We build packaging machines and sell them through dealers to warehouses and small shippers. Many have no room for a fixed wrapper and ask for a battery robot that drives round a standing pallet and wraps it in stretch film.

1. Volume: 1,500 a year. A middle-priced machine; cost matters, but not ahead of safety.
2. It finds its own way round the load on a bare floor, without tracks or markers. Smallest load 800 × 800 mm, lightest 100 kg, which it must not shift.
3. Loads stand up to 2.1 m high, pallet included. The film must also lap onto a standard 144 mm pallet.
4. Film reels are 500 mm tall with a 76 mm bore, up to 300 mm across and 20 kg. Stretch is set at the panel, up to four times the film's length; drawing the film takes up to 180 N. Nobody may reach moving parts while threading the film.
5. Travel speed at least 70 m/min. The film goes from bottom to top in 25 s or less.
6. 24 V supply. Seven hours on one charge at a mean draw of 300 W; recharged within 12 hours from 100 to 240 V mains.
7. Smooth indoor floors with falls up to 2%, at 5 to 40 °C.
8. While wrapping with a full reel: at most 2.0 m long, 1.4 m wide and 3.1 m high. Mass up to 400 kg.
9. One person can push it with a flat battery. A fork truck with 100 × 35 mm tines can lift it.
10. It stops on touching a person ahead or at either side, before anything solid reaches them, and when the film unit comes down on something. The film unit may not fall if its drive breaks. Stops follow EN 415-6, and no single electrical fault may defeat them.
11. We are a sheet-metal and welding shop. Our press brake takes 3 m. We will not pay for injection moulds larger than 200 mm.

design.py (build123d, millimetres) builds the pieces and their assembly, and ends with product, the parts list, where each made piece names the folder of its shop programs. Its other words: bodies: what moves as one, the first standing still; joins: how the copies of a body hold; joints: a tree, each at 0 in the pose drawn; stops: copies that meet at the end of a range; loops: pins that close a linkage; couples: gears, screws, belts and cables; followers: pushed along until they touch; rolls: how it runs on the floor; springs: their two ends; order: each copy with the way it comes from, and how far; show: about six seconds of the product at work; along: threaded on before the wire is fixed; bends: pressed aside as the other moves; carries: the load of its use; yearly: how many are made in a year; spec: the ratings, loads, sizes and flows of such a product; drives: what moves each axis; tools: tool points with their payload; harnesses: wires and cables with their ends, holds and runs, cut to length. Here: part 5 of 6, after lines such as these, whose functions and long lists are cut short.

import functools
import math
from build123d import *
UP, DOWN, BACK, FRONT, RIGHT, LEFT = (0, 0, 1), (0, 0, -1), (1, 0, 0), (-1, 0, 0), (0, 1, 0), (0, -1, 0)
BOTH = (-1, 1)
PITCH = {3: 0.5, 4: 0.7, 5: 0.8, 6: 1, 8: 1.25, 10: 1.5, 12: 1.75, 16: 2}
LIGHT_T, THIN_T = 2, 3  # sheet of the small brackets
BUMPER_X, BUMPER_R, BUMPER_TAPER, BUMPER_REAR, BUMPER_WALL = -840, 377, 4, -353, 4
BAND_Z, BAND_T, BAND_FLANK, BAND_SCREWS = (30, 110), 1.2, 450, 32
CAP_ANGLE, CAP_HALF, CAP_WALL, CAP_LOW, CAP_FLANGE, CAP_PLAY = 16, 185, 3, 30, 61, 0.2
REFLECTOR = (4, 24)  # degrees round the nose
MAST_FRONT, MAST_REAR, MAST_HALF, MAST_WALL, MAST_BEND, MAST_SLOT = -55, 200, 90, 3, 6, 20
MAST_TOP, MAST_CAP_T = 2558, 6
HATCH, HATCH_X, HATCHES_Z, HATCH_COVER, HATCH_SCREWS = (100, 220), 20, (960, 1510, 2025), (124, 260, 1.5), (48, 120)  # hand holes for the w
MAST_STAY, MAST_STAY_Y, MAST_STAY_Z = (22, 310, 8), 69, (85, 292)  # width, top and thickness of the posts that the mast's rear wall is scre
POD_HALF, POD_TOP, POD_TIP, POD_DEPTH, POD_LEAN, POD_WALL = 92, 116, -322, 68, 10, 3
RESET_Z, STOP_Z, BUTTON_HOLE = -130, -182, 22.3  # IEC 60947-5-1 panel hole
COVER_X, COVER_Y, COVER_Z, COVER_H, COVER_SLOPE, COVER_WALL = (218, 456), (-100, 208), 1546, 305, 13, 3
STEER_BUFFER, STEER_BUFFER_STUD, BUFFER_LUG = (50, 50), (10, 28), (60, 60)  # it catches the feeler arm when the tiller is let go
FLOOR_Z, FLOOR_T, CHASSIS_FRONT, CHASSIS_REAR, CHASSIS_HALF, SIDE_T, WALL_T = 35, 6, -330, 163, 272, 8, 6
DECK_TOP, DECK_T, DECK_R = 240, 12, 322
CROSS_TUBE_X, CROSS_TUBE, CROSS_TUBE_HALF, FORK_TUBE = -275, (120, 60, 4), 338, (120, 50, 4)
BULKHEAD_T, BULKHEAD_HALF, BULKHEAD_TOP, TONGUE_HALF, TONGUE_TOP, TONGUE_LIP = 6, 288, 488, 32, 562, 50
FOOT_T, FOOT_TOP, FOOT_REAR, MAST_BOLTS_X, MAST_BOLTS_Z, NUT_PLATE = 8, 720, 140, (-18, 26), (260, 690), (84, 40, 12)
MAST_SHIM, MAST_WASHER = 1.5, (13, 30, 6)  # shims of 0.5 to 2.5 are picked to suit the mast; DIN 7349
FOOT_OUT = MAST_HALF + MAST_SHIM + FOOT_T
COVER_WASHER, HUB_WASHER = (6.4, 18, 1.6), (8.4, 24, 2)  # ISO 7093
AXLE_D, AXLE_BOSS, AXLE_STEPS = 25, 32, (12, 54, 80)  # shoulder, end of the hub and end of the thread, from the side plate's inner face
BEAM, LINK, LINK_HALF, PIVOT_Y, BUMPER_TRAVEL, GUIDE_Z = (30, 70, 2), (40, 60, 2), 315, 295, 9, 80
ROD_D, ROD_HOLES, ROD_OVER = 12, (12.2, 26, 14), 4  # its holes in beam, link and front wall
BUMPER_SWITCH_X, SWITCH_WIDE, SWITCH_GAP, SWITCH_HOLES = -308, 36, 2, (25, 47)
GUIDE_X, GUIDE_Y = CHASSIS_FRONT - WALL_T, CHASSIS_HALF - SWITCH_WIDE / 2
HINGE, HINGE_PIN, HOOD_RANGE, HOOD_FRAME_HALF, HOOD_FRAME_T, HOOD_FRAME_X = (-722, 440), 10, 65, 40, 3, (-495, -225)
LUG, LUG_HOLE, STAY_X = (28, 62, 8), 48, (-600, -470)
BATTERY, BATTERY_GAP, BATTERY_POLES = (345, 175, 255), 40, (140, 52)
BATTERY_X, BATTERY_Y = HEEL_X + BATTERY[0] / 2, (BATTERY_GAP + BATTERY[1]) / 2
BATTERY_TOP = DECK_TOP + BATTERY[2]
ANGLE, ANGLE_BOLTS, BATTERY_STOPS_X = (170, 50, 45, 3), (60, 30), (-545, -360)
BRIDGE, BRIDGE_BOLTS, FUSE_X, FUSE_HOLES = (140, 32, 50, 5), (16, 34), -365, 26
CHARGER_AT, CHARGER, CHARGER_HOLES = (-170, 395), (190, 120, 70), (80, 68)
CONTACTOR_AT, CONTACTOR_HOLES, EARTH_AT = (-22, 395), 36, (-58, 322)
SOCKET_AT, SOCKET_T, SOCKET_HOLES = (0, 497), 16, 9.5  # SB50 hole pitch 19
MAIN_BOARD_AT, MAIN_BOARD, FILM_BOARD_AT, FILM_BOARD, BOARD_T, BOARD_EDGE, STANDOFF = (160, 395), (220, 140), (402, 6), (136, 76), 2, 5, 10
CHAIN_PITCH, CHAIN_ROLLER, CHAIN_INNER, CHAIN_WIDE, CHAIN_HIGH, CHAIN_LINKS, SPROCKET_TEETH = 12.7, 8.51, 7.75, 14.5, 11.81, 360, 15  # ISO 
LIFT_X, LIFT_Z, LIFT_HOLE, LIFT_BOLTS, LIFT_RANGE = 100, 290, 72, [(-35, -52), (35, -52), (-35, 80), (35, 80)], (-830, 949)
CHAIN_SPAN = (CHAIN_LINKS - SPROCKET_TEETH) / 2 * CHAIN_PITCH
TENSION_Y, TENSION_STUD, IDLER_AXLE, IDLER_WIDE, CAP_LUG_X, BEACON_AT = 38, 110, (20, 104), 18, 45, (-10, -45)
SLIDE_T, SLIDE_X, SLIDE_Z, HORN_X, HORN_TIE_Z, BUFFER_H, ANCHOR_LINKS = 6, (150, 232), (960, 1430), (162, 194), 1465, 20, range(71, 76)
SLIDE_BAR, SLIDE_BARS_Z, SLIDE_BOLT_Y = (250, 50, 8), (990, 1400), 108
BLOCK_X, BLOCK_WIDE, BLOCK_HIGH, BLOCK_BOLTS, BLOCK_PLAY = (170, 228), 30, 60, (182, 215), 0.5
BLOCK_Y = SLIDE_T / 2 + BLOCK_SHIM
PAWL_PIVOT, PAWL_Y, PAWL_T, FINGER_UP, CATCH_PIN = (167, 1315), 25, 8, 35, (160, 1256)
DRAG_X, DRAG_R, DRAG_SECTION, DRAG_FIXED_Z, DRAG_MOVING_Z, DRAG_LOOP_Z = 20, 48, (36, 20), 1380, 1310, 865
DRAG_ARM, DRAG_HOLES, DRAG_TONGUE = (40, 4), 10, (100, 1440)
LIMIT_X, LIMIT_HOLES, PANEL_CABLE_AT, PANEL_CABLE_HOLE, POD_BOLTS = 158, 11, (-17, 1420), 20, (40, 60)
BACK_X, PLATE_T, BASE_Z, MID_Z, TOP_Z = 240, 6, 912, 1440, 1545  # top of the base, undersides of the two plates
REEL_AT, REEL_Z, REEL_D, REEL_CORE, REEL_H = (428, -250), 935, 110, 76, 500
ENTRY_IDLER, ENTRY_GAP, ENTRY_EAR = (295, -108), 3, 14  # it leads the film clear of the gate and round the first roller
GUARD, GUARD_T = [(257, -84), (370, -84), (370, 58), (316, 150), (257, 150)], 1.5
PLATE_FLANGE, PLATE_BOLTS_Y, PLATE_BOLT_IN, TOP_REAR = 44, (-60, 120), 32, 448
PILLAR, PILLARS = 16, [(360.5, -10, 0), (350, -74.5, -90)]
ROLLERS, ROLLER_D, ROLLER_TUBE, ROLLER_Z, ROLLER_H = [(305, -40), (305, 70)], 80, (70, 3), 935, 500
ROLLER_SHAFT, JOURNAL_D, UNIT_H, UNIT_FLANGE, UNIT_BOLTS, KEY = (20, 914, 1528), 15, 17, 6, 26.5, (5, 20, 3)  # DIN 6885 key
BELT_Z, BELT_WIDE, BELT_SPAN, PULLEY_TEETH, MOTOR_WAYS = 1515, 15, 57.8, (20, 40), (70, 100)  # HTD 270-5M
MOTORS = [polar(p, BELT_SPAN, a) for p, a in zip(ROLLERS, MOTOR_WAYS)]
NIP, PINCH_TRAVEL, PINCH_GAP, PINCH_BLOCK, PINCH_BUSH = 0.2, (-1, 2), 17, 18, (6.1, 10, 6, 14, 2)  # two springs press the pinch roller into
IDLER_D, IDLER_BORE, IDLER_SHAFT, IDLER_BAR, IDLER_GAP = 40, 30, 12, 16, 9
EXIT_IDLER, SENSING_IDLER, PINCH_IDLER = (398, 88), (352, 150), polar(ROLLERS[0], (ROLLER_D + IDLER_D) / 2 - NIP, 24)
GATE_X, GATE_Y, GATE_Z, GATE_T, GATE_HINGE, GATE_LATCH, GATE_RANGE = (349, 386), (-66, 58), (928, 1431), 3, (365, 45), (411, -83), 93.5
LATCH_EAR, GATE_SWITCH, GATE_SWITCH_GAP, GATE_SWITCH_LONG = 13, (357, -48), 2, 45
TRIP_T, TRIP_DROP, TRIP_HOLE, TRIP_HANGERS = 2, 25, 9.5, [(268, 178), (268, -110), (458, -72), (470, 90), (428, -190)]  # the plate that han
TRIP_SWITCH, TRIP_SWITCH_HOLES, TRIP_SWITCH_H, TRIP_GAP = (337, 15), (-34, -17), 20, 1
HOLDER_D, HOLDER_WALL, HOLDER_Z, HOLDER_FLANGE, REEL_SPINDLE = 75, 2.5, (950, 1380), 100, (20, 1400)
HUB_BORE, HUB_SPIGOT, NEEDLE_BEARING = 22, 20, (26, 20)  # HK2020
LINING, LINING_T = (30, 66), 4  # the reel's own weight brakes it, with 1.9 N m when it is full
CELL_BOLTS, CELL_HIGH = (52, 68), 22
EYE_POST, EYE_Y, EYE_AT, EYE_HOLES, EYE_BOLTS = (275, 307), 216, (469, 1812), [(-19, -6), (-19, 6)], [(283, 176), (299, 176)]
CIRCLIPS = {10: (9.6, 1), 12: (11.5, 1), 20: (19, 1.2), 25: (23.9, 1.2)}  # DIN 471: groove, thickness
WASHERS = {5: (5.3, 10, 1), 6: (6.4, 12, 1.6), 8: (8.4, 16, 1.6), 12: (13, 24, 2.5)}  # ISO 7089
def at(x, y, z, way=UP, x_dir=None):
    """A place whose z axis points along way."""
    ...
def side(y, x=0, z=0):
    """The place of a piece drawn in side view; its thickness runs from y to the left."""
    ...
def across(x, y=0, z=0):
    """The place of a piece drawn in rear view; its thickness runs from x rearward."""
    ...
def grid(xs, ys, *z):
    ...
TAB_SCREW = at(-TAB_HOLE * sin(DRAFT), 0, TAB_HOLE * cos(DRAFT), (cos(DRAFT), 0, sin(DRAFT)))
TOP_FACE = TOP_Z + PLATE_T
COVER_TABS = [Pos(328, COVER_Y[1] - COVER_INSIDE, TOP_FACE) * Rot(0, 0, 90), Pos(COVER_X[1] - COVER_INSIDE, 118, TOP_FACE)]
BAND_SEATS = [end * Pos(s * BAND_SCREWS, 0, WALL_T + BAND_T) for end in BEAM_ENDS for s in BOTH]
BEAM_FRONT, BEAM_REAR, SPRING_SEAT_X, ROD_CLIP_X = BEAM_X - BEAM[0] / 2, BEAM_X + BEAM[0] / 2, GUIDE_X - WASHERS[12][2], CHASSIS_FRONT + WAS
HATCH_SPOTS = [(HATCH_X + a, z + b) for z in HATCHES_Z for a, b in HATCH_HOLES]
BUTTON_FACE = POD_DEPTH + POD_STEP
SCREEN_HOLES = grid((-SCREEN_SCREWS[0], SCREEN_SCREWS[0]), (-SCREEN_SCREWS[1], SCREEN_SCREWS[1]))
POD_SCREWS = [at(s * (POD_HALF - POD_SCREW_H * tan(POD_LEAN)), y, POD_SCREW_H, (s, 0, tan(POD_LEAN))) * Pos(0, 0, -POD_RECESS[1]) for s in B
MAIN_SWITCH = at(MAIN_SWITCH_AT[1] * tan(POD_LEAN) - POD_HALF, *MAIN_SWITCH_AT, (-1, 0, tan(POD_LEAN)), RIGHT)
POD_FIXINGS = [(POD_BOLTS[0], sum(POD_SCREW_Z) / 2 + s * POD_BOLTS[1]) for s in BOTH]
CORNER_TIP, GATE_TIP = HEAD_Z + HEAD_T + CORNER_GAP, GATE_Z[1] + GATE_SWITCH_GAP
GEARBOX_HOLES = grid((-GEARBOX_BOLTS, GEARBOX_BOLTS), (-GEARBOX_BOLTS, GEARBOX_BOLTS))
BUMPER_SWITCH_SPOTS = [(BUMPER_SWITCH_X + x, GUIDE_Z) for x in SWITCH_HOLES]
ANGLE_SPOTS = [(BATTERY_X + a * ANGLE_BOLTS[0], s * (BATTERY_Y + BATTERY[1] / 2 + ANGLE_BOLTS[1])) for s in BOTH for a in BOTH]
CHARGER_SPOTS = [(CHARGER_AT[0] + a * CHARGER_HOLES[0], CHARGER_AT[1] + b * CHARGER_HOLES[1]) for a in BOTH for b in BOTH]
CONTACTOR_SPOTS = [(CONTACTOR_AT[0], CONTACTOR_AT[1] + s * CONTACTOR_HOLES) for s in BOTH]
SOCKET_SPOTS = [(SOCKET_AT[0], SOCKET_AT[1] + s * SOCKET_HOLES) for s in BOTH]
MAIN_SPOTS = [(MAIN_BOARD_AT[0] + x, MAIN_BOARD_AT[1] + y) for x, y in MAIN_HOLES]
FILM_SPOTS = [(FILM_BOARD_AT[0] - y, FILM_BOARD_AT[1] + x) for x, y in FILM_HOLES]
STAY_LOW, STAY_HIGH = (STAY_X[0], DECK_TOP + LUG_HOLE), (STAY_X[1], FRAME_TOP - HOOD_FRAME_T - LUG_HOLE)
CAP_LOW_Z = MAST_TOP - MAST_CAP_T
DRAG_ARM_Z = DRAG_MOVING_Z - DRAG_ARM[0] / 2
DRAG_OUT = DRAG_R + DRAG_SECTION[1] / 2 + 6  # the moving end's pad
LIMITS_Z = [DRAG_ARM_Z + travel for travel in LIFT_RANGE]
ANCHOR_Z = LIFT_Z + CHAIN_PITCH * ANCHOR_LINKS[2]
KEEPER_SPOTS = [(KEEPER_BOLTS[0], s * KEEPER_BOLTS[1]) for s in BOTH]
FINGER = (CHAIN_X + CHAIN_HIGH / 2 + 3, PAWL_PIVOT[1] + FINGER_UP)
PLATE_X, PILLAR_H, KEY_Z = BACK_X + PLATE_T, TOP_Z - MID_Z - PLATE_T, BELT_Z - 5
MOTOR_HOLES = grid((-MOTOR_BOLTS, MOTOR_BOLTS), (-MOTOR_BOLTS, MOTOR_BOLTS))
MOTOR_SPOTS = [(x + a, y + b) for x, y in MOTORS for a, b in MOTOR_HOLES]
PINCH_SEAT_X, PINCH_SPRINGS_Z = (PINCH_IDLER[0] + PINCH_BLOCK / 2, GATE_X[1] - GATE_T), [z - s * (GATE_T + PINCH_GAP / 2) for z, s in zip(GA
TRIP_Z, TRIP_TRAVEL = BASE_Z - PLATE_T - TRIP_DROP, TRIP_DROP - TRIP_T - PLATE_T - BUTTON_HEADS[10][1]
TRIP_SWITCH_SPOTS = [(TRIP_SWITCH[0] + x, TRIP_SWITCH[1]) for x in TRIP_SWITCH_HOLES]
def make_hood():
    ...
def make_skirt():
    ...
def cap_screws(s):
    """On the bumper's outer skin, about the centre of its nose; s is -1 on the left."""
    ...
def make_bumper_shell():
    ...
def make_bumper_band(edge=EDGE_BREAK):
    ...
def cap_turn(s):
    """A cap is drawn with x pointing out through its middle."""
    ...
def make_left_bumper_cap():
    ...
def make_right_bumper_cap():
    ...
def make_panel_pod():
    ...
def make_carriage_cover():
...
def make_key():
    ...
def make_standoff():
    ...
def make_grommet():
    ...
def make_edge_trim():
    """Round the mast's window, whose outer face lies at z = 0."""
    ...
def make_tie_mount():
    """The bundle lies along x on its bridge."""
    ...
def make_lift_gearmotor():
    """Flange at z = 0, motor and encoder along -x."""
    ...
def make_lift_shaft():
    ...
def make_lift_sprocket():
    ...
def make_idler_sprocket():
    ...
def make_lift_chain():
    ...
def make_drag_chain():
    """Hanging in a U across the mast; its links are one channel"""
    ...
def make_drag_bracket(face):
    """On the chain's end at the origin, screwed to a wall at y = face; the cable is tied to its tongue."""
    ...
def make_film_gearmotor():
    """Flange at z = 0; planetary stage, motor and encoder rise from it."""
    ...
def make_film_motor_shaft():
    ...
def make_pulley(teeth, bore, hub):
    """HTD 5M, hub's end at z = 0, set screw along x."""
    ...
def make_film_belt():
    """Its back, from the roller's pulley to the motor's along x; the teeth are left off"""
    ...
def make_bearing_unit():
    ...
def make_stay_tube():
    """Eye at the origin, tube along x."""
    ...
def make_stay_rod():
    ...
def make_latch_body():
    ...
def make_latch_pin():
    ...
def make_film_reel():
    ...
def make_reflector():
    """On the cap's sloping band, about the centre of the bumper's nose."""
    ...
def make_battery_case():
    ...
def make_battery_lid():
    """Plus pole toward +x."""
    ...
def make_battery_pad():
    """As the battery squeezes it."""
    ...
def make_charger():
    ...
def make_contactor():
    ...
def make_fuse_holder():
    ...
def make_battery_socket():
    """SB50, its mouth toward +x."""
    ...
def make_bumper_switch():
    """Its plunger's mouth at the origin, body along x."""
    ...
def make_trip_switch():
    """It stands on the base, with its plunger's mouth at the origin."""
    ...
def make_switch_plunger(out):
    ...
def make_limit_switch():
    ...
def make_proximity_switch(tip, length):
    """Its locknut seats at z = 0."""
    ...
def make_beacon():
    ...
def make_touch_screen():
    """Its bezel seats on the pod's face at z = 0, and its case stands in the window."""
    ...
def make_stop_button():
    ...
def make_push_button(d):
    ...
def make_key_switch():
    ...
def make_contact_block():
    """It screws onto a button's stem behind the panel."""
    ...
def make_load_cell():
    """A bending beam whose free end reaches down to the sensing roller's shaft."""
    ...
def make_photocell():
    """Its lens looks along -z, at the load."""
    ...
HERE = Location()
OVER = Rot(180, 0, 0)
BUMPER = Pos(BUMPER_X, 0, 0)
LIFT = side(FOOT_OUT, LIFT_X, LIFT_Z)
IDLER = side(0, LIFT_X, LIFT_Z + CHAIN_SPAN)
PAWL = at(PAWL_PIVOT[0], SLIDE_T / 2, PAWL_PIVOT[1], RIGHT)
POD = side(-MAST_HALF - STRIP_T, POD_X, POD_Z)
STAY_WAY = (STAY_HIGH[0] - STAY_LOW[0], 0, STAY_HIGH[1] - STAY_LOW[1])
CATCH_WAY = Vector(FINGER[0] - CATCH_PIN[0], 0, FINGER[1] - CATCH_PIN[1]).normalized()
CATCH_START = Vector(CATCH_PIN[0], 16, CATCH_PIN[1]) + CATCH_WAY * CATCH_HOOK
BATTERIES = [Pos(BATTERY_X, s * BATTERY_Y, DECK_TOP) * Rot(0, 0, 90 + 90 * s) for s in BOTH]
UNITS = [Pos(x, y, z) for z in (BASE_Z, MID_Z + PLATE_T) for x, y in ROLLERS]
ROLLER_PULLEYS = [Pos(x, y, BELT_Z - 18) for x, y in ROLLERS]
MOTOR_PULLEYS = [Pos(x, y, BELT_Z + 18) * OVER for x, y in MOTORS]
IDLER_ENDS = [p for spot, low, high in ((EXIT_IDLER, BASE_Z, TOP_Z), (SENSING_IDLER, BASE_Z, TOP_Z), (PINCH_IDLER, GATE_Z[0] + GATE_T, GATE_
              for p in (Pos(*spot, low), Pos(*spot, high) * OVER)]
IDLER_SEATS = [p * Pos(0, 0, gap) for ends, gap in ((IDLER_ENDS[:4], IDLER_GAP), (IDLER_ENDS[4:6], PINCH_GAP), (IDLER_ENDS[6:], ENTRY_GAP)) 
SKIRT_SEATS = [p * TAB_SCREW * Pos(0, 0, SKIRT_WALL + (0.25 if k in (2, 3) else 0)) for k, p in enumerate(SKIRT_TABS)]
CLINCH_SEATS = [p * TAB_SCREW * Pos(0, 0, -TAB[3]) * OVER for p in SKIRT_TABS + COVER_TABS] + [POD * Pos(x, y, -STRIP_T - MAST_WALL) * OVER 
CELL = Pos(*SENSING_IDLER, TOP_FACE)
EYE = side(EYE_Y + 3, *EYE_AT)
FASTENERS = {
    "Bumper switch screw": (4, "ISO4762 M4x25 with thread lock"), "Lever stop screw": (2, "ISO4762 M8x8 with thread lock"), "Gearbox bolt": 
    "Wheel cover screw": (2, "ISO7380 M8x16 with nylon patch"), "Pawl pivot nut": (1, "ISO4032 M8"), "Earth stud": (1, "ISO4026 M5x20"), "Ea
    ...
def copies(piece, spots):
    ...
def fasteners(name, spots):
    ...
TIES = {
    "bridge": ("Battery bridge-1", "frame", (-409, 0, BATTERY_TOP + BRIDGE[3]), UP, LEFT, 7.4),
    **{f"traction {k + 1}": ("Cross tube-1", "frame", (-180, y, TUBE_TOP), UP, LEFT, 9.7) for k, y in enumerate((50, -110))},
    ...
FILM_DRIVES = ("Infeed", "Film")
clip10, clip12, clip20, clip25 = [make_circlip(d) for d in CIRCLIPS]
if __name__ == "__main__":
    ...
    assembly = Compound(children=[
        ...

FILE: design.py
        BUMPER * make_bumper_band(),  # Bumper band-1
        BUMPER * make_bumper_shell(),  # Bumper shell-1
        *fasteners("Bumper screw", BAND_SEATS),  # Bumper screw
        BUMPER * cap_turn(-1) * make_left_bumper_cap(),  # Left bumper cap-1
        BUMPER * cap_turn(1) * make_right_bumper_cap(),  # Right bumper cap-1
        *copies(make_reflector(), [BUMPER * Rot(0, 0, a) for a in (270 - REFLECTOR[1], 90 + REFLECTOR[0])]),  # Reflector
        *fasteners("Bumper cap screw", [BUMPER * p * Pos(0, 0, CAP_WALL + CAP_PLAY + 0.06) for s in BOTH for p in cap_screws(s)]),  # Bumper cap screw
        *fasteners("Bumper cap nut", [BUMPER * p * Pos(0, 0, -BUMPER_WALL - BAND_T - 0.05) * OVER for s in BOTH for p in cap_screws(s)]),  # Bumper cap nut
        *copies(make_bumper_rod(), [across(BEAM_FRONT, s * GUIDE_Y, GUIDE_Z) for s in BOTH]),  # Bumper rod
        *copies(make_bumper_spring(), [across(BEAM_REAR, s * GUIDE_Y, GUIDE_Z) for s in BOTH]),  # Bumper spring
        *fasteners("Rod washer", [across(x, s * GUIDE_Y, GUIDE_Z) for x in (CHASSIS_FRONT, SPRING_SEAT_X) for s in BOTH]),  # Rod washer
        *copies(clip12, [across(ROD_CLIP_X + 0.05, s * GUIDE_Y, GUIDE_Z) for s in BOTH]),  # Bumper circlip
        *copies(make_bumper_switch(), [Pos(BUMPER_SWITCH_X, s * GUIDE_Y, GUIDE_Z) for s in BOTH]),  # Bumper switch
        *copies(make_switch_plunger(BUMPER_SWITCH_X - ROD_CLIP_X - ROD_OVER - SWITCH_GAP), [Pos(BUMPER_SWITCH_X, s * GUIDE_Y, GUIDE_Z) for s in BOTH]),  # Switch plunger

        *fasteners("Bumper switch screw", [at(x, s * (CHASSIS_HALF + SIDE_T), z, (0, s, 0)) for s in BOTH for x, z in BUMPER_SWITCH_SPOTS]),  # Bumper switch screw

        HERE * make_skirt(),  # Skirt-1
        *copies(ring(*COVER_WASHER), SKIRT_SEATS),  # Skirt washer
        *fasteners("Skirt screw", [p * Pos(0, 0, COVER_WASHER[2]) for p in SKIRT_SEATS]),  # Skirt screw
        HERE * make_hood(),  # Hood-1
        HERE * make_hood_panel(),  # Hood panel-1
        HERE * make_hood_frame(),  # Hood frame-1
        side(0, *HINGE) * make_hood_pin(),  # Hood pin-1
        *copies(clip10, [at(HINGE[0], s * (HOOD_FRAME_HALF + WALL_T + 1.05), HINGE[1], (0, s, 0)) for s in BOTH]),  # Hood circlip
        at(STAY_LOW[0], 0, STAY_LOW[1], LEFT, STAY_WAY) * make_stay_rod(),  # Gas spring rod-1
        at(STAY_HIGH[0], 0, STAY_HIGH[1], LEFT, STAY_WAY) * Rot(0, 0, 180) * make_stay_tube(),  # Gas spring tube-1
        *copies(make_shoulder_screw(8, 10, 6, 11), [side(5, *STAY_LOW), side(5, *STAY_HIGH)]),  # Stay screw

        HERE * make_left_mast_half(),  # Left mast half-1
        HERE * make_right_mast_half(),  # Right mast half-1
        *copies(make_nut_plate(), [side(y, 0, z) for y in (MAST_WALL + NUT_PLATE[2] - MAST_HALF, MAST_HALF - MAST_WALL) for z in MAST_BOLTS_Z]),  # Nut plate
        *copies(make_mast_shim(), [side(y, 0, z) for y in (-MAST_HALF, MAST_HALF + MAST_SHIM) for z in MAST_BOLTS_Z]),  # Mast shim
        *copies(ring(*MAST_WASHER), [at(x, s * FOOT_OUT, z, (0, s, 0)) for s in BOTH for x, z in grid(MAST_BOLTS_X, MAST_BOLTS_Z)]),  # Mast washer
        *fasteners("Mast bolt", [at(x, s * (FOOT_OUT + MAST_WASHER[2]), z, (0, s, 0)) for s in BOTH for x, z in grid(MAST_BOLTS_X, MAST_BOLTS_Z)]),  # Mast bolt
        *fasteners("Mast stay screw", [across(MAST_REAR, s * MAST_STAY_Y, z) for s in BOTH for z in MAST_STAY_Z]),  # Mast stay screw
        *copies(make_hatch_cover(), [side(MAST_HALF + HATCH_COVER[2], HATCH_X, z) for z in HATCHES_Z]),  # Hatch cover
        *fasteners("Hatch screw", [at(x, MAST_HALF + HATCH_COVER[2], z, RIGHT) for x, z in HATCH_SPOTS]),  # Hatch screw
        side(-MAST_HALF) * make_mast_strip(),  # Mast strip-1
        side(-MAST_HALF, *PANEL_CABLE_AT) * make_grommet(),  # Grommet-1
        across(MAST_FRONT) * make_edge_trim(),  # Edge trim-1
        Pos(0, 0, CAP_LOW_Z) * make_mast_cap(),  # Mast cap-1
        *fasteners("Mast cap screw", [at(CAP_LUG_X, s * MAST_HALF, CAP_LOW_Z - LUG_HOLE, (0, s, 0)) for s in BOTH]),  # Mast cap screw
        Pos(*BEACON_AT, MAST_TOP) * make_beacon(),  # Beacon-1
        *copies(make_limit_switch(), [at(LIMIT_X, MAST_WALL - MAST_HALF, z, RIGHT, BACK) for z in LIMITS_Z]),  # Limit switch
        *fasteners("Limit switch screw", [side(-MAST_HALF, LIMIT_X + s * LIMIT_HOLES, z) for z in LIMITS_Z for s in BOTH]),  # Limit switch screw
        LIFT * make_lift_gearmotor(),  # Lift gearmotor-1
        LIFT * make_lift_shaft(),  # Lift shaft-1
        *fasteners("Lift gearmotor bolt", [LIFT * Pos(x, y, -10) * OVER for x, y in LIFT_BOLTS]),  # Lift gearmotor bolt
        at(LIFT_X, 0, LIFT_Z, RIGHT, BACK) * make_lift_sprocket(),  # Lift sprocket-1
        side(-3.6, LIFT_X, LIFT_Z) * ring(6.4, 25, 2),  # Sprocket washer-1
        *fasteners("Sprocket screw", [side(-5.6, LIFT_X, LIFT_Z)]),  # Sprocket screw
        side(0, LIFT_X, LIFT_Z) * make_lift_chain(),  # Lift chain-1
        IDLER * make_idler_axle(),  # Idler axle-1
        IDLER * Rot(0, 0, 180 / SPROCKET_TEETH) * make_idler_sprocket(),  # Idler sprocket-1
        IDLER * Pos(0, 0, -IDLER_WIDE / 2) * ring(IDLER_AXLE[0], 27, IDLER_WIDE),  # Idler sprocket bearing-1
        *copies(clip20, [IDLER * turn * Pos(0, 0, IDLER_WIDE / 2 + 0.15) for turn in (HERE, OVER)]),  # Idler circlip
        *copies(bar(8, TENSION_STUD), [Pos(LIFT_X, s * TENSION_Y, LIFT_Z + CHAIN_SPAN - IDLER_AXLE[0] / 2) for s in BOTH]),  # Tensioning screw
        *fasteners("Tensioning nut", [Pos(LIFT_X, s * TENSION_Y, MAST_TOP) for s in BOTH]),  # Tensioning nut
        *fasteners("Tensioning locknut", [Pos(LIFT_X, s * TENSION_Y, MAST_TOP + HEXAGONS[8][2]) for s in BOTH]),  # Tensioning locknut

        side(SLIDE_T / 2) * make_slide_web(),  # Slide web-1
        *copies(make_slide_bar(), [across(SLIDE_X[1], 0, z) for z in SLIDE_BARS_Z]),  # Slide bar
        Pos(0, 0, DRAG_ARM_Z) * make_drag_arm(),  # Drag arm-1
        *copies(make_guide_shim(), [at(0, s * SLIDE_T / 2, z, (0, s, 0), BACK) for s in BOTH for z in SLIDE_BARS_Z]),  # Guide shim
        *copies(make_guide_block(), [at(0, s * BLOCK_Y, z, (0, s, 0), BACK) for s in BOTH for z in SLIDE_BARS_Z]),  # Guide block
        *fasteners("Guide block washer", [at(x, s * (BLOCK_Y + BLOCK_WIDE), z, (0, s, 0)) for s in BOTH for x, z in grid(BLOCK_BOLTS, SLIDE_BARS_Z)]),  # Guide block washer
        *fasteners("Guide block screw", [at(x, -BLOCK_Y - BLOCK_WIDE - WASHERS[6][2], z, LEFT) for x, z in grid(BLOCK_BOLTS, SLIDE_BARS_Z)]),  # Guide block screw
        *fasteners("Guide block nut", [at(x, BLOCK_Y + BLOCK_WIDE + WASHERS[6][2], z, RIGHT) for x, z in grid(BLOCK_BOLTS, SLIDE_BARS_Z)]),  # Guide block nut
        side(1.5 * SLIDE_T, 0, ANCHOR_Z) * make_keeper_spacer(),  # Keeper spacer-1
        Pos(0, 0, ANCHOR_Z) * make_chain_keeper(),  # Chain keeper-1
        *fasteners("Keeper screw", [at(x, 1.5 * SLIDE_T + 3, ANCHOR_Z + z, RIGHT) for x, z in KEEPER_SPOTS]),  # Keeper screw
        at(0, SLIDE_T / 2, PAWL_PIVOT[1], RIGHT, BACK) * make_catch_block(),  # Catch block-1
        side(PAWL_Y + PAWL_T - 0.2, *PAWL_PIVOT) * make_catch_pawl(),  # Catch pawl-1
        PAWL * make_shoulder_screw(10, 30, 8, 13),  # Pawl pivot screw-1
        *fasteners("Pawl pivot nut", [side(-SLIDE_T / 2, *PAWL_PIVOT)]),  # Pawl pivot nut
        *fasteners("Catch finger screw", [at(FINGER[0], PAWL_Y + PAWL_T - 0.2, FINGER[1], RIGHT)]),  # Catch finger screw
        *fasteners("Catch spring screw", [side(-SLIDE_T / 2, *CATCH_PIN)]),  # Catch spring screw
        *fasteners("Catch spring nut", [at(CATCH_PIN[0], 21, CATCH_PIN[1], RIGHT)]),  # Catch spring nut
        at(*CATCH_START, CATCH_WAY) * make_catch_spring(),  # Catch spring-1
        Pos(DRAG_X, 0, 0) * make_drag_chain(),  # Drag chain-1
        Pos(DRAG_X, DRAG_R, DRAG_FIXED_Z) * make_drag_bracket(MAST_HALF - MAST_WALL - DRAG_R),  # Fixed chain bracket-1
        Pos(DRAG_X, -DRAG_R, DRAG_MOVING_Z) * Rot(0, 0, 180) * make_drag_bracket(DRAG_OUT - DRAG_R),  # Moving chain bracket-1
        *fasteners("Drag chain screw", [at(DRAG_X + s * DRAG_HOLES, y, z - DRAG_ARM[0] / 2, way)
                                        for y, z, way in ((-DRAG_OUT - DRAG_ARM[1], DRAG_MOVING_Z, LEFT), (MAST_HALF, DRAG_FIXED_Z, RIGHT)) for s in BOTH]),  # Drag chain screw

        HERE * make_carriage_frame(),  # Carriage frame-1
        *fasteners("Carriage bolt", [at(SLIDE_X[1], s * SLIDE_BOLT_Y, z, FRONT) for s in BOTH for z in SLIDE_BARS_Z]),  # Carriage bolt
        *fasteners("Carriage nut", [across(PLATE_X, s * SLIDE_BOLT_Y, z) for s in BOTH for z in SLIDE_BARS_Z]),  # Carriage nut
        Pos(0, 0, BASE_Z - 2 * PLATE_T) * make_reel_arm_doubler(),  # Reel arm doubler-1
        Pos(0, 0, TRIP_Z) * make_trip_plate(),  # Trip plate-1
        *copies(make_shoulder_screw(8, TRIP_DROP, 6, 11), [at(x, y, BASE_Z - PLATE_T, DOWN) for x, y in TRIP_HANGERS]),  # Trip plate screw
        Pos(*TRIP_SWITCH, BASE_Z) * make_trip_switch(),  # Trip switch-1
        at(*TRIP_SWITCH, BASE_Z, BACK, UP) * make_switch_plunger(BASE_Z - TRIP_Z - TRIP_T - TRIP_GAP),  # Trip plunger-1
        *fasteners("Trip switch screw", [Pos(x, y, BASE_Z + TRIP_SWITCH_H) for x, y in TRIP_SWITCH_SPOTS]),  # Trip switch screw
        Pos(0, 0, MID_Z) * make_bearing_plate(),  # Bearing plate-1
        Pos(0, 0, TOP_FACE) * make_motor_plate(),  # Motor plate-1
        *fasteners("Plate screw", [at(BACK_X, y, z, FRONT) for z in (MID_Z + PLATE_BOLT_IN, TOP_FACE - PLATE_BOLT_IN) for y in PLATE_BOLTS_Y]),  # Plate screw
        *copies(make_pillar(), [Pos(x, y, MID_Z + PLATE_T) * Rot(0, 0, a) for x, y, a in PILLARS]),  # Pillar
        *fasteners("Pillar screw", [at(x, y, z, way) for z, way in ((MID_Z, DOWN), (TOP_FACE, UP)) for x, y, _ in PILLARS]),  # Pillar screw
        Pos(0, 0, MID_Z + PLATE_T) * make_belt_guard(),  # Belt guard-1
        *fasteners("Guard screw", [Pos(x, y, (MID_Z + TOP_FACE) / 2) * Rot(0, 0, a) * across(PILLAR / 2 + GUARD_T) for x, y, a in PILLARS]),  # Guard screw
        *copies(make_bearing_unit(), UNITS),  # Bearing unit
        *copies(ring(JOURNAL_D, 22, UNIT_H - 2), [p * Pos(0, 0, 2) for p in UNITS]),  # Bearing unit insert
        *fasteners("Bearing unit screw", [p * Pos(0, s * UNIT_BOLTS, UNIT_FLANGE) for p in UNITS for s in BOTH]),  # Bearing unit screw
        *copies(make_roller_shaft(), [Pos(x, y, ROLLER_SHAFT[1]) for x, y in ROLLERS]),  # Roller shaft
        *copies(make_roller_disc(), [Pos(x, y, z) for x, y in ROLLERS for z in (ROLLER_Z + 8, ROLLER_Z + ROLLER_H - 8 - PLATE_T)]),  # Roller disc
        *copies(make_roller_tube(), [Pos(x, y, ROLLER_Z) for x, y in ROLLERS]),  # Roller tube
        *copies(make_roller_sleeve(), [Pos(x, y, ROLLER_Z) for x, y in ROLLERS]),  # Roller sleeve
        *copies(make_key(), [at(x + JOURNAL_D / 2 - KEY[2], y, KEY_Z, BACK, UP) for x, y in ROLLERS]),  # Roller key
        *copies(make_pulley(PULLEY_TEETH[1], JOURNAL_D, 38), ROLLER_PULLEYS),  # Roller pulley
        *copies(make_pulley(PULLEY_TEETH[0], 10, 26), MOTOR_PULLEYS),  # Motor pulley
        *fasteners("Pulley set screw", [p * across(r + 8, 0, 4) for pulleys, r in ((ROLLER_PULLEYS, JOURNAL_D / 2 - KEY[2] + KEY[0]), (MOTOR_PULLEYS, 4)) for p in pulleys]),  # Pulley set screw
        *copies(make_film_belt(), [Pos(x, y, BELT_Z) * Rot(0, 0, a) for (x, y), a in zip(ROLLERS, MOTOR_WAYS)]),  # Film belt
        Pos(*MOTORS[0], TOP_FACE) * make_film_gearmotor(),  # Infeed gearmotor-1
        Pos(*MOTORS[0], TOP_FACE) * make_film_motor_shaft(),  # Infeed motor shaft-1
        Pos(*MOTORS[1], TOP_FACE) * make_film_gearmotor(),  # Film gearmotor-1
        Pos(*MOTORS[1], TOP_FACE) * make_film_motor_shaft(),  # Film motor shaft-1
        *fasteners("Film motor washer", [at(x, y, TOP_Z, DOWN) for x, y in MOTOR_SPOTS]),  # Film motor washer
        *fasteners("Film motor screw", [at(x, y, TOP_Z - WASHERS[5][2], DOWN) for x, y in MOTOR_SPOTS]),  # Film motor screw
        *copies(make_idler_shaft(), IDLER_ENDS[0:4:2]),  # Idler shaft
        *copies(make_idler_roller(), [p * Pos(0, 0, IDLER_GAP) for p in IDLER_ENDS[0:4:2]]),  # Idler roller
        IDLER_ENDS[4] * make_pinch_shaft(),  # Pinch shaft-1
        IDLER_SEATS[4] * make_pinch_roller(),  # Pinch roller-1
        IDLER_ENDS[6] * make_entry_shaft(),  # Entry shaft-1
        IDLER_SEATS[6] * make_entry_roller(),  # Entry roller-1
        *copies(make_outer_ring("6201"), IDLER_SEATS),  # Idler bearing outer ring
        *copies(make_inner_ring("6201"), IDLER_SEATS),  # Idler bearing inner ring
        *copies(ring(12.3, 17, IDLER_GAP - 0.5), [p * Pos(0, 0, 0.25) for p in (*IDLER_ENDS[:4], Pos(*GATE_HINGE, GATE_Z[1]))]),  # Idler spacer
        *copies(ring(12.3, 17, ENTRY_GAP - 0.5), [p * Pos(0, 0, 0.25) for p in IDLER_ENDS[6:]]),  # Entry spacer
        *fasteners("Idler screw", [IDLER_ENDS[k] * Pos(0, 0, -plates * PLATE_T) * OVER for k, plates in ((0, 1), (2, 1), (1, 1), (6, 2), (7, 1))]),  # Idler screw
        *copies(make_pinch_block(), [p * Pos(0, 0, 0.5) for p in IDLER_ENDS[4:6]]),  # Pinch block
        *copies(make_flanged_bush(*PINCH_BUSH), [p * OVER * Pos(0, 0, PINCH_BUSH[2] - PINCH_BUSH[4]) for p in IDLER_ENDS[4:6]]),  # Pinch bush
        *fasteners("Pinch shaft screw", [p * OVER * Pos(0, 0, PINCH_BUSH[2]) for p in IDLER_ENDS[4:6]]),  # Pinch shaft screw
        *copies(make_pinch_spring(), [across(PINCH_SEAT_X[0], PINCH_IDLER[1], z) for z in PINCH_SPRINGS_Z]),  # Pinch spring
        *fasteners("Pinch spring screw", [across(GATE_X[1], PINCH_IDLER[1], z) for z in PINCH_SPRINGS_Z]),  # Pinch spring screw
        Pos(*GATE_SWITCH, MID_Z + PLATE_T) * make_proximity_switch(GATE_TIP - MID_Z - PLATE_T, GATE_SWITCH_LONG),  # Gate switch-1
        HERE * make_film_gate(),  # Film gate-1
        Pos(*GATE_HINGE, BASE_Z) * make_gate_rod(),  # Gate rod-1
        Pos(*GATE_HINGE, BASE_Z) * ring(12.3, 20, GATE_Z[0] - BASE_Z),  # Gate spacer-1
        *fasteners("Gate rod screw", [at(*GATE_HINGE, BASE_Z - PLATE_T, DOWN), at(*GATE_HINGE, MID_Z + PLATE_T)]),  # Gate rod screw
        Pos(*GATE_LATCH, GATE_Z[0] + GATE_T) * make_latch_body(),  # Gate latch-1
        Pos(*GATE_LATCH, GATE_Z[0] + GATE_T) * make_latch_pin(),  # Gate latch pin-1
        at(*GATE_LATCH, GATE_Z[0], DOWN) * make_latch_nut(),  # Gate latch nut-1
        Pos(*REEL_AT, BASE_Z) * make_reel_spindle(),  # Reel spindle-1
        Pos(*REEL_AT, BASE_Z) * ring(*LINING, LINING_T),  # Reel brake lining-1
        Pos(*REEL_AT, BASE_Z + LINING_T) * make_lower_reel_hub(),  # Lower reel hub-1
        Pos(*REEL_AT, HOLDER_Z[0]) * make_reel_tube(),  # Reel tube-1
        Pos(*REEL_AT, REEL_SPINDLE[1] - 1) * OVER * make_upper_reel_hub(),  # Upper reel hub-1
        *copies(ring(20.05, *NEEDLE_BEARING), [Pos(*REEL_AT, BASE_Z + LINING_T), Pos(*REEL_AT, REEL_SPINDLE[1] - 1) * OVER]),  # Needle bearing
        Pos(*REEL_AT, REEL_SPINDLE[1]) * ring(10.5, 30, 2.5),  # Spindle washer-1
        *fasteners("Spindle screw", [at(*REEL_AT, BASE_Z - 2 * PLATE_T, DOWN), at(*REEL_AT, REEL_SPINDLE[1] + 2.5)]),  # Spindle screw
        Pos(*REEL_AT, REEL_Z) * make_film_reel(),  # Film reel-1
        CELL * make_load_cell(),  # Load cell-1
        CELL * make_load_cell_guard(),  # Load cell guard-1
        *fasteners("Load cell screw", [CELL * Pos(x, 0, CELL_HIGH + 2) for x in CELL_BOLTS]),  # Load cell screw
        *fasteners("Sensing shaft screw", [CELL * Pos(0, 0, CELL_HIGH - 3)]),  # Sensing shaft screw
        HERE * make_photocell_bracket(),  # Photocell bracket-1
        *fasteners("Photocell bracket screw", [at(x, y, TOP_Z - 3, DOWN) for x, y in EYE_BOLTS]),  # Photocell bracket screw
        EYE * make_photocell(),  # Photocell-1
        *fasteners("Photocell screw", [EYE * Pos(x, y, THIN_T) for x, y in EYE_HOLES]),  # Photocell screw
        *copies(make_standoff(), [Pos(x, y, TOP_FACE) for x, y in FILM_SPOTS]),  # Film board standoff
        Pos(*FILM_BOARD_AT, TOP_FACE + STANDOFF) * Rot(0, 0, 90) * make_film_board(),  # Film board-1
        *fasteners("Film board screw", [Pos(x, y, TOP_FACE + STANDOFF + BOARD_T) for x, y in FILM_SPOTS]),  # Film board screw
        Pos(0, 0, COVER_Z) * make_carriage_cover(),  # Carriage cover-1
        *copies(ring(*COVER_WASHER), [p * TAB_SCREW * Pos(0, 0, COVER_WALL) for p in COVER_TABS]),  # Cover washer
        *fasteners("Cover screw", [p * TAB_SCREW * Pos(0, 0, COVER_WALL + COVER_WASHER[2]) for p in COVER_TABS]),  # Cover screw

        POD * make_pod_bracket(),  # Pod bracket-1
        *fasteners("Pod bracket screw", [POD * Pos(x, y, 2) for x, y in POD_FIXINGS]),  # Pod bracket screw
        *fasteners("Pod weld nut", [POD * p * Pos(0, 0, -POD_WALL - LIGHT_T) * OVER for p in POD_SCREWS]),  # Pod weld nut
        POD * make_panel_pod(),  # Panel pod-1
        *fasteners("Pod screw", [POD * p * Pos(0, 0, 0.06) for p in POD_SCREWS]),  # Pod screw
        POD * Pos(0, 0, POD_DEPTH) * make_touch_screen(),  # Touch screen-1
        *fasteners("Screen screw", [POD * Pos(x, y, POD_DEPTH - POD_WALL) * OVER for x, y in SCREEN_HOLES]),  # Screen screw
        POD * Pos(0, RESET_Z, BUTTON_FACE) * make_push_button(22),  # Reset button-1
        POD * Pos(0, STOP_Z, BUTTON_FACE) * ring(BUTTON_HOLE, 60, 1),  # Stop legend plate-1
        POD * Pos(0, STOP_Z, BUTTON_FACE + 1) * make_stop_button(),  # Emergency stop button-1
        POD * Pos(0, RESET_Z, BUTTON_FACE - POD_WALL) * make_contact_block(),  # Reset contacts-1
        POD * Pos(0, STOP_Z, BUTTON_FACE - POD_WALL) * make_contact_block(),  # Stop contacts-1
        POD * MAIN_SWITCH * Pos(0, 0, 0.06) * make_key_switch(),  # Key switch-1
        POD * MAIN_SWITCH * Pos(0, 0, -POD_WALL) * make_contact_block(),  # Key contacts-1

        *copies(make_battery_case(), BATTERIES),  # Battery
        *copies(make_battery_lid(), BATTERIES),  # Battery lid
        *copies(make_battery_pad(), [Pos(0, s * BATTERY_Y, DECK_TOP + BATTERY[2] / 2) for s in BOTH]),  # Battery pad
        *copies(make_battery_angle(), [Pos(BATTERY_X, s * (BATTERY_Y + BATTERY[1] / 2), DECK_TOP) * Rot(0, 0, 90 - 90 * s) for s in BOTH]),  # Battery angle
        *fasteners("Battery angle screw", [Pos(x, y, DECK_TOP + ANGLE[3]) for x, y in ANGLE_SPOTS]),  # Battery angle screw
        Pos(CROSS_TUBE_X - BULKHEAD_T, 0, BATTERY_TOP) * make_battery_bridge(),  # Battery bridge-1
        *fasteners("Bridge screw", [at(CROSS_TUBE_X - BULKHEAD_T - BRIDGE[3], s * BRIDGE_BOLTS[0], BATTERY_TOP + BRIDGE_BOLTS[1], FRONT) for s in BOTH]),  # Bridge screw
        Pos(FUSE_X, 0, BATTERY_TOP + BRIDGE[3]) * make_fuse_holder(),  # Fuse holder-1
        *fasteners("Fuse holder screw", [Pos(FUSE_X + s * FUSE_HOLES, 0, BATTERY_TOP + BRIDGE[3] + 3) for s in BOTH]),  # Fuse holder screw
        across(CROSS_TUBE_X, *SOCKET_AT) * make_battery_socket(),  # Battery socket-1
        *fasteners("Socket screw", [across(CROSS_TUBE_X + SOCKET_T, y, z) for y, z in SOCKET_SPOTS]),  # Socket screw
        across(CROSS_TUBE_X, *CHARGER_AT) * make_charger(),  # Charger-1
        *fasteners("Charger screw", [across(CROSS_TUBE_X + 3, y, z) for y, z in CHARGER_SPOTS]),  # Charger screw
        *fasteners("Earth stud", [across(CROSS_TUBE_X + 20.5 - BULKHEAD_T, *EARTH_AT)]),  # Earth stud
        *fasteners("Earth nut", [across(CROSS_TUBE_X + k * (HEXAGONS[5][2] + 1), *EARTH_AT) for k in range(2)]),  # Earth nut
        across(CROSS_TUBE_X, *CONTACTOR_AT) * make_contactor(),  # Contactor-1
        *fasteners("Contactor screw", [across(CROSS_TUBE_X + 3, y, z) for y, z in CONTACTOR_SPOTS]),  # Contactor screw
        *copies(make_standoff(), [across(CROSS_TUBE_X, y, z) for y, z in MAIN_SPOTS]),  # Main board standoff
        across(CROSS_TUBE_X + STANDOFF, *MAIN_BOARD_AT) * make_main_board(),  # Main board-1
        *fasteners("Main board screw", [across(CROSS_TUBE_X + STANDOFF + BOARD_T, y, z) for y, z in MAIN_SPOTS]),  # Main board screw
        *copies(make_tie_mount(), [at(*spot, normal, way) for _, _, spot, normal, way, _ in TIES.values()]),  # Tie mount
    ])


# ======== The product
BLUE, BLACK, ZINC, S235, S355, FREE_CUTTING, ALUMINIUM = "#23285a paint", "#1c1c20 paint", "zinc steel", "mild steel S235", "structural steel S355", "free-cutting steel 11SMnPb30", "aluminium 6061-T6"
PALE_ABS, BLUE_ABS, BLACK_ABS = "#d2d2d6 plastic", "#2c2f68 plastic", "#242426 plastic"
# material, finish: name and copies
MADE = {
    (S235, BLUE): {"Floor plate": 1, "Left side plate": 1, "Right side plate": 1, "Front wall": 1, "Rear wall": 2, "Fork tube": 2, "Mast foot": 2, "Mast stay": 2, "Deck": 1,
                   "Steering housing": 1, "Steering stop pin": 1, "Buffer lug": 1, "Spring anchor": 2, "Cross tube": 1, "Bulkhead": 1, "Hinge post": 2, "Lug": 4, "Return lug": 2, "Cover tab": 8, "Battery stop": 2,
                   "Steering plate": 1, "Steering cheek": 2, "Tiller stop bar": 1, "Feeler foot": 1, "Feeler block": 1, "Hood panel": 1, "Hood frame": 1,
                   "Nut plate": 4, "Mast cap": 1, "Drag arm": 1, "Reel arm doubler": 1, "Motor plate": 1, "Hatch cover": len(HATCHES_Z), "Trip plate": 1,
                   "Bumper beam": 1, "Bumper end plate": 2, "Bumper rod": 2, "Bumper lug": 4, "Bumper link": 1, "Bumper boss": 2},
    (S355, BLUE): {"Stub axle": 1, "Steering spindle": 1, "Feeler arm": 1, "Slide web": 1, "Slide bar": 2, "Catch block": 1, "Left mast half": 1, "Right mast half": 1, "Carriage frame": 1},
    (S235, BLACK): {"Tiller tube": 1, "Tiller boss": 1, "Grip half": 2, "Bearing plate": 1, "Belt guard": 1},
    (S235, "#44464a paint"): {"Film gate": 1},
    (S235, ZINC): {"Keeper spacer": 1, "Chain keeper": 1, "Load cell guard": 1, "Photocell bracket": 1, "Pod bracket": 1, "Battery angle": 2, "Battery bridge": 1,
                   "Roller disc": 4, "Roller tube": 2, "Mast shim": 4, "Guide shim": 4},
    (S355, ZINC): {"Auxiliary lever": 1, "Auxiliary axle": 1, "Roller shaft": 2},
    (FREE_CUTTING, ZINC): {"Front axle": 1, "Feeler post": 1, "Hood pin": 1, "Idler axle": 1, "Pillar": 2, "Idler shaft": 2, "Entry shaft": 1, "Pinch shaft": 1, "Gate rod": 1, "Bumper pin": 2},
    ("steel C45", "blackened steel"): {"Catch pawl": 1},
    ("alloy steel 42CrMo4", ZINC): {"Tiller pin": 1},
    ("hardened shaft steel", "steel"): {"Reel spindle": 1},
    ("spring steel", "blackened steel"): {"Steering spring": 1, "Bumper spring": 2, "Catch spring": 1, "Pinch spring": 2, "Bumper band": 1},
    (ALUMINIUM, "aluminium"): {"Idler roller": 2, "Entry roller": 1, "Pinch roller": 1, "Lower reel hub": 1, "Upper reel hub": 1, "Reel tube": 1},
    ("rubber NBR", "dark grey rubber"): {"Roller sleeve": 2},  # 40 Shore A
    ("rubber EPDM", "black rubber"): {"Bumper shell": 1, "Left bumper cap": 1, "Right bumper cap": 1},  # 90 Shore A
    ("acetal (POM)", "black plastic"): {"Guide block": 4, "Pinch block": 2},
    ("ABS", PALE_ABS): {"Hood": 1, "Wheel cover": 2},
    ("ABS", "#ececee plastic"): {"Mast strip": 1},
    ("ABS", "#9a9a9e plastic"): {"Panel pod": 1},
    ("ABS", BLUE_ABS): {"Skirt": 1, "Carriage cover": 1},
    ("ABS", BLACK_ABS): {"Tiller cap": 1},
    ("FR4", "green"): {"Main board": 1, "Film board": 1},
}


def bought(count, name, finish=None, grams=None, material=None, threads=(), **more):
    words = dict(bought=name, finish=finish, grams=grams, material=material, threads=list(threads), **more)
    return count, {key: value for key, value in words.items() if value}


def thread(male, d, spots, z0, z1, pitch=None):
    return [{"male": male, "d": d, "pitch": pitch or PITCH[d], "from": [x, y, z0], "to": [x, y, z1]} for x, y in spots]


def cross_thread(d, spots, y0, y1):
    return [{"male": False, "d": d, "pitch": PITCH[d], "from": [x, y0, z], "to": [x, y1, z]} for x, z in spots]


AXIS = [(0, 0)]
TRACTION_UNIT = "worm gear motor 24 V 300 W 3000 rpm, gearbox 35:1, 27 N m, with 4 N m spring brake, encoder and suppression capacitors"
LIFT_UNIT = "worm gear motor 24 V 250 W 2700 rpm, self-locking gearbox 100:1, 37 N m, with encoder and suppression capacitors"
FILM_UNITS = [f"DC gear motor 24 V 200 W 3000 rpm, planetary gearbox {gears}, with encoder and suppression capacitors" for gears in ("10:1, 5.7 N m", "7:1, 4.1 N m")]
FREE_WHEEL, FRONT_WHEEL, FEELER_WHEEL = "solid rubber wheel 300 x 57, bore 25, ball-bearing, 300 kg", "grey rubber wheel 160 x 50, bore 20, ball-bearing, 200 kg", "rubber wheel 250 x 54, bore 20, ball-bearing"
BATTERY_UNIT = "lead-acid traction battery 12 V 110 Ah"

GAS_SPRING, RETURN_SPRING = "gas spring with eyes 8/18, stroke 160, length 432, 120 N", "gas spring with eyes 6/15, stroke 60, length 185, 350 N"
KEY_UNIT = "panel key switch 22 mm, 2 positions, maintained, 1 NO, 24 V 3 A"
BEARING_UNIT, IDLER_UNIT = "oval flange bearing unit UFL002, bore 15, sealed, with set screws", "idler sprocket 08B-1, 15 teeth, with sealed ball bearing, bore 20"
BUMPER_UNIT, LATCH_UNIT = "safety limit switch with spring plunger, 1 NC, 24 V 3 A", "index plunger M10x1, pin 5, travel 5, no rest position"
STOP_UNIT, RESET_UNIT, TRAVEL_UNIT = "latching mushroom emergency stop button 22 mm, 2 NC, 24 V 3 A", "lit push button 22 mm, momentary, 1 NO, 24 V", "sealed push button 16 mm, momentary, 1 NO, 24 V"
TRIP_UNIT = "low safety limit switch with long-travel spring plunger, 1 NC, 24 V 3 A"
DRAG_UNIT = "energy chain 28 x 15 inside, radius 48, with end brackets"
BOUGHT = {
    "Traction gearmotor": bought(1, TRACTION_UNIT, "#3a3a3e paint", 10500, "aluminium", thread(False, 8, GEARBOX_HOLES, 0, -14)),
    "Traction shaft": bought(1, TRACTION_UNIT, "steel", 750, "steel", thread(True, 16, AXIS, AXLE_STEPS[1], AXLE_STEPS[2]) + thread(False, 8, AXIS, AXLE_STEPS[2], AXLE_STEPS[2] - 16)),
    "Lift gearmotor": bought(1, LIFT_UNIT, "#3a3a3e paint", 6600, "aluminium"),
    "Lift shaft": bought(1, LIFT_UNIT, "steel", 690, "steel", thread(False, 6, AXIS, FOOT_OUT + 3.4, FOOT_OUT - 14.6)),
    **{f"{name} gearmotor": bought(1, unit, "#3a3a3e paint", 3000, "steel", thread(False, 5, MOTOR_HOLES, 0, 10)) for name, unit in zip(FILM_DRIVES, FILM_UNITS)},
    **{f"{name} motor shaft": bought(1, unit, "steel", 45, "steel") for name, unit in zip(FILM_DRIVES, FILM_UNITS)},
    "Drive wheel": bought(1, "solid rubber drive wheel 300 x 57 on a steel centre, bore 25 with keyway, 300 kg", "black rubber", 5200, "steel"),
    "Free wheel": bought(1, FREE_WHEEL, "black rubber", 5000, "steel"),
    "Free wheel bearings": bought(1, FREE_WHEEL, "steel", 140, "bearing steel"),
    "Front wheel": bought(2, FRONT_WHEEL, "#c8c8c4 plastic", 950, "aluminium"),
    "Front wheel bearings": bought(2, FRONT_WHEEL, "steel", 140, "bearing steel"),
    "Feeler wheel": bought(1, FEELER_WHEEL, "black rubber", 1400, "PA6"),
    "Feeler wheel bearings": bought(1, FEELER_WHEEL, "steel", 140, "bearing steel"),
    "Auxiliary wheel": bought(1, "polyamide wheel 80 x 26, plain bore 12, 200 kg", "white plastic", 150, "PA6"),
    "Lift sprocket": bought(1, "sprocket 08B-1, 15 teeth, bore 20, keyway 6", "steel", 341, "steel C45"),
    "Idler sprocket": bought(1, IDLER_UNIT, "steel", 150, "steel C45"),
    "Idler sprocket bearing": bought(1, IDLER_UNIT, "steel", 36, "bearing steel"),
    "Lift chain": bought(1, f"roller chain 08B-1, simplex, {CHAIN_LINKS} pitches", "grey steel", 3200, "steel"),
    "Drag chain": bought(1, DRAG_UNIT, "black plastic", 340, "PA6"),
    **{name: bought(1, DRAG_UNIT, "black plastic", grams, "PA6", cross_thread(5, [(s * DRAG_HOLES, -DRAG_ARM[0] / 2) for s in BOTH], face - DRAG_R, face - DRAG_R - deep))
       for name, grams, face, deep in (("Fixed chain bracket", 40, MAST_HALF - MAST_WALL, 8), ("Moving chain bracket", 12, DRAG_OUT, 6))},
    "Roller pulley": bought(2, "timing pulley HTD 5M, 40 teeth, 15 mm belt, bore 15, keyway", "aluminium", 165, "aluminium 6061", [{"male": False, "d": 5, "pitch": 0.8, "from": [9.8, 0, 4], "to": [19, 0, 4]}]),
    "Motor pulley": bought(2, "timing pulley HTD 5M, 20 teeth, 15 mm belt, bore 10", "aluminium", 42, "aluminium 6061", [{"male": False, "d": 5, "pitch": 0.8, "from": [5, 0, 4], "to": [13, 0, 4]}]),
    "Film belt": bought(2, "timing belt HTD 5M, 15 wide, endless, 270 long, 54 teeth", "black rubber", 15, "rubber", flexible=True),
    "Roller key": bought(2, "parallel key DIN 6885 A 5 x 5 x 20", "steel", 3.7, "steel C45"),
    "Bearing unit": bought(4, BEARING_UNIT, "zinc", 65, "zinc"),
    "Bearing unit insert": bought(4, BEARING_UNIT, "steel", 24, "bearing steel"),
    "Steering bearing outer ring": bought(2, "BEARING 6005"),
    "Steering bearing inner ring": bought(2, "BEARING 6005"),
    "Idler bearing outer ring": bought(8, "BEARING 6201"),
    "Idler bearing inner ring": bought(8, "BEARING 6201"),
    "Needle bearing": bought(2, "drawn cup needle bearing HK2020, 20 x 26 x 20", "bright steel", 24, "bearing steel"),
    "Reel brake lining": bought(1, "friction lining ring 30 x 66 x 4, asbestos-free", "#4a4036 plastic", 20, "phenolic laminate"),
    **{name: bought(count, "flanged plain bush 12 x 14 x 12, flange 20, plastic", "dark grey plastic", 0.9, "filled pa6 with solid lubricant") for name, count in (("Tiller bush", 2), ("Bumper bush", 4))},
    "Cable bush": bought(3, "flanged plain bush 10 x 12 x 7, flange 18, plastic", "dark grey plastic", 0.5, "filled pa6 with solid lubricant"),
    "Pinch bush": bought(2, "flanged plain bush 6 x 10 x 6, flange 14, sintered bronze", "bronze", 3, "sintered bronze"),
    "Tensioning screw": bought(2, f"stud DIN 976 M8 x {TENSION_STUD}, 8.8, with thread lock", ZINC, 35, "steel", [end for z in (0, TENSION_STUD) for end in thread(True, 8, AXIS, TENSION_STUD / 2, z)]),
    **{name: bought(count, f"shaft circlip DIN 471 {d} x {CIRCLIPS[d][1]}, groove {CIRCLIPS[d][0]} x {CIRCLIPS[d][1] + 0.1:.1f}", "blackened spring steel", d * d / 320, "spring steel", flexible=True)
       for name, count, d in (("Spindle circlip", 1, 25), ("Feeler post circlip", 1, 25), ("Front axle circlip", 2, 20), ("Feeler wheel circlip", 1, 20), ("Bumper circlip", 2, 12),
                              ("Idler circlip", 2, 20), ("Tiller circlip", 2, 12), ("Auxiliary circlip", 1, 12), ("Hood circlip", 2, 10))},
    **{name: bought(count, f"shoulder screw {d} x {length}, M{m}, 12.9, with thread lock", "blackened steel", grams, "alloy steel 12.9", thread(True, m, AXIS, 0, -deep))
       for name, count, d, length, m, deep, grams in (("Lever pivot screw", 1, 10, 10, 8, 13, 20), ("Pawl pivot screw", 1, 10, 30, 8, 13, 34), ("Stay screw", 2, 8, 10, 6, 11, 12),
                                                         ("Return spring screw", 2, 6, 10, 5, 9.5, 6), ("Trip plate screw", len(TRIP_HANGERS), 8, TRIP_DROP, 6, 11, 18))},
    "Lever shim": bought(1, "shim ring DIN 988 10 x 16 x 1", "steel", 1, "steel"),
    "Lever disc spring": bought(1, "disc spring DIN 2093 B20, 20 x 10.2 x 0.8, free height 1.35, 650 N as fitted", "blackened steel", 1.5, "spring steel"),
    "Sprocket washer": bought(1, "large washer 6.4 x 25 x 2", ZINC, 7, "steel"),
    "Spindle washer": bought(1, "large washer ISO 7093 M10, 10.5 x 30 x 2.5", ZINC, 12, "steel"),
    **{f"{name} washer": bought(FASTENERS[f"{name} screw"][0], "large washer ISO 7093 M6, 6.4 x 18 x 1.6", "blackened steel", 2.8, "steel") for name in ("Skirt", "Cover")},
    "Wheel cover washer": bought(2, "large washer ISO 7093 M8, 8.4 x 24 x 2", "blackened steel", 6, "steel"),
    "Mast washer": bought(8, "thick washer DIN 7349, 13 x 30 x 6", ZINC, 27, "steel"),
    "Wheel washer": bought(2, "thick hardened washer for M16, 17 x 34 x 6", ZINC, 32, "hardened steel"),
    "Wheel nut": bought(2, "all-metal locknut M16, ISO 7042, class 8", ZINC, 36, "steel", thread(False, 16, AXIS, 0, HEXAGONS[16][3])),
    "Clinch nut": bought(len(CLINCH_SEATS), "CLINCH M6"),
    "Gate latch nut": bought(1, "ISO4035 M10x1"),
    "Return spring spacer": bought(2, "spacer sleeve 6.2 x 10 x 3.5", "black plastic", 0.2, "PA6"),
    "Steering spacer": bought(1, "spacer sleeve 25.2 x 31 x 70", ZINC, 140, "steel"),
    "Idler spacer": bought(5, "spacer sleeve 12.3 x 17 x 8.5", "black plastic", 1, "PA6"),
    "Entry spacer": bought(2, "spacer sleeve 12.3 x 17 x 2.5", "black plastic", 0.3, "PA6"),
    "Gate spacer": bought(1, "spacer sleeve 12.3 x 20 x 16", "black plastic", 3.5, "PA6"),
    "Rubber buffer": bought(5, "rubber stop buffer 25 x 20, stud M6 x 10", "black rubber", 20, "rubber", thread(True, 6, AXIS, 0, -10)),
    "Steering buffer": bought(1, "rubber stop buffer 50 x 50, stud M10 x 28, 55 Shore A", "black rubber", 160, "rubber", thread(True, STEER_BUFFER_STUD[0], AXIS, 0, -STEER_BUFFER_STUD[1])),
    "Grommet": bought(1, "rubber sleeve grommet 20 x 15 x 3", "black rubber", 2, "rubber", flexible=True),
    "Edge trim": bought(1, "rubber edge protection profile for 3 mm sheet, 255 long", "black rubber", 9, "rubber", flexible=True),
    "Return spring tube": bought(1, RETURN_SPRING, "black paint", 53, "mild steel S235"),
    "Return spring rod": bought(1, RETURN_SPRING, "chrome", 27, "steel C35"),
    "Gas spring tube": bought(1, GAS_SPRING, "black paint", 150, "mild steel S235"),
    "Gas spring rod": bought(1, GAS_SPRING, "chrome", 100, "steel C35"),
    "Star knob": bought(1, "clamping star grip 40 with an M8 x 16 stud", "black plastic", 28, "zinc steel", thread(True, 8, AXIS, 0, 16)),
    "Gate latch": bought(1, LATCH_UNIT, ZINC, 10, ZINC, thread(True, 10, AXIS, 0, -17, 1)),
    "Gate latch pin": bought(1, LATCH_UNIT, "black", 10, "steel"),
    "Film reel": bought(1, "stretch film reel 500 x 76 bore, nearly used up", "#e2e2e2 plastic", 2200, "LDPE", prop=True),
    "Reflector": bought(2, "self-adhesive flexible reflector 120 x 48, white", "white plastic", 13, "PVC"),
    "Battery": bought(2, BATTERY_UNIT, "#d8dadc plastic", 35500, "PP"),
    "Battery lid": bought(2, BATTERY_UNIT, "black plastic", 1500, "PP"),
    "Battery pad": bought(2, "self-adhesive sponge rubber pad 30 x 100 x 8", "black rubber", 4, "foam"),
    "Charger": bought(1, "battery charger 24 V 12 A, 85-264 V, with C14 inlet, fuse, earth lead and inhibit contact", "aluminium", 1700, "aluminium"),
    "Contactor": bought(1, "DC contactor 24 V 80 A, coil 7 W", "black plastic", 370, "PA6"),
    "Fuse holder": bought(1, "bolt-down fuse holder with 50 A strip fuse, 32 V", "#b02020 plastic", 45, "PA6"),
    "Battery socket": bought(1, "battery connector SB50 with leads, 50 A", "#b02020 plastic", 40, "PC"),
    "Bumper switch": bought(2, BUMPER_UNIT, "#b02020 plastic", 90, "zinc", cross_thread(4, [(x, 0) for x in SWITCH_HOLES], -SWITCH_WIDE / 2, SWITCH_WIDE / 2)),
    "Switch plunger": bought(2, BUMPER_UNIT, "steel", 8, "steel"),
    "Trip switch": bought(1, TRIP_UNIT, "black plastic", 45, "zinc"),
    "Trip plunger": bought(1, TRIP_UNIT, "steel", 14, "steel"),
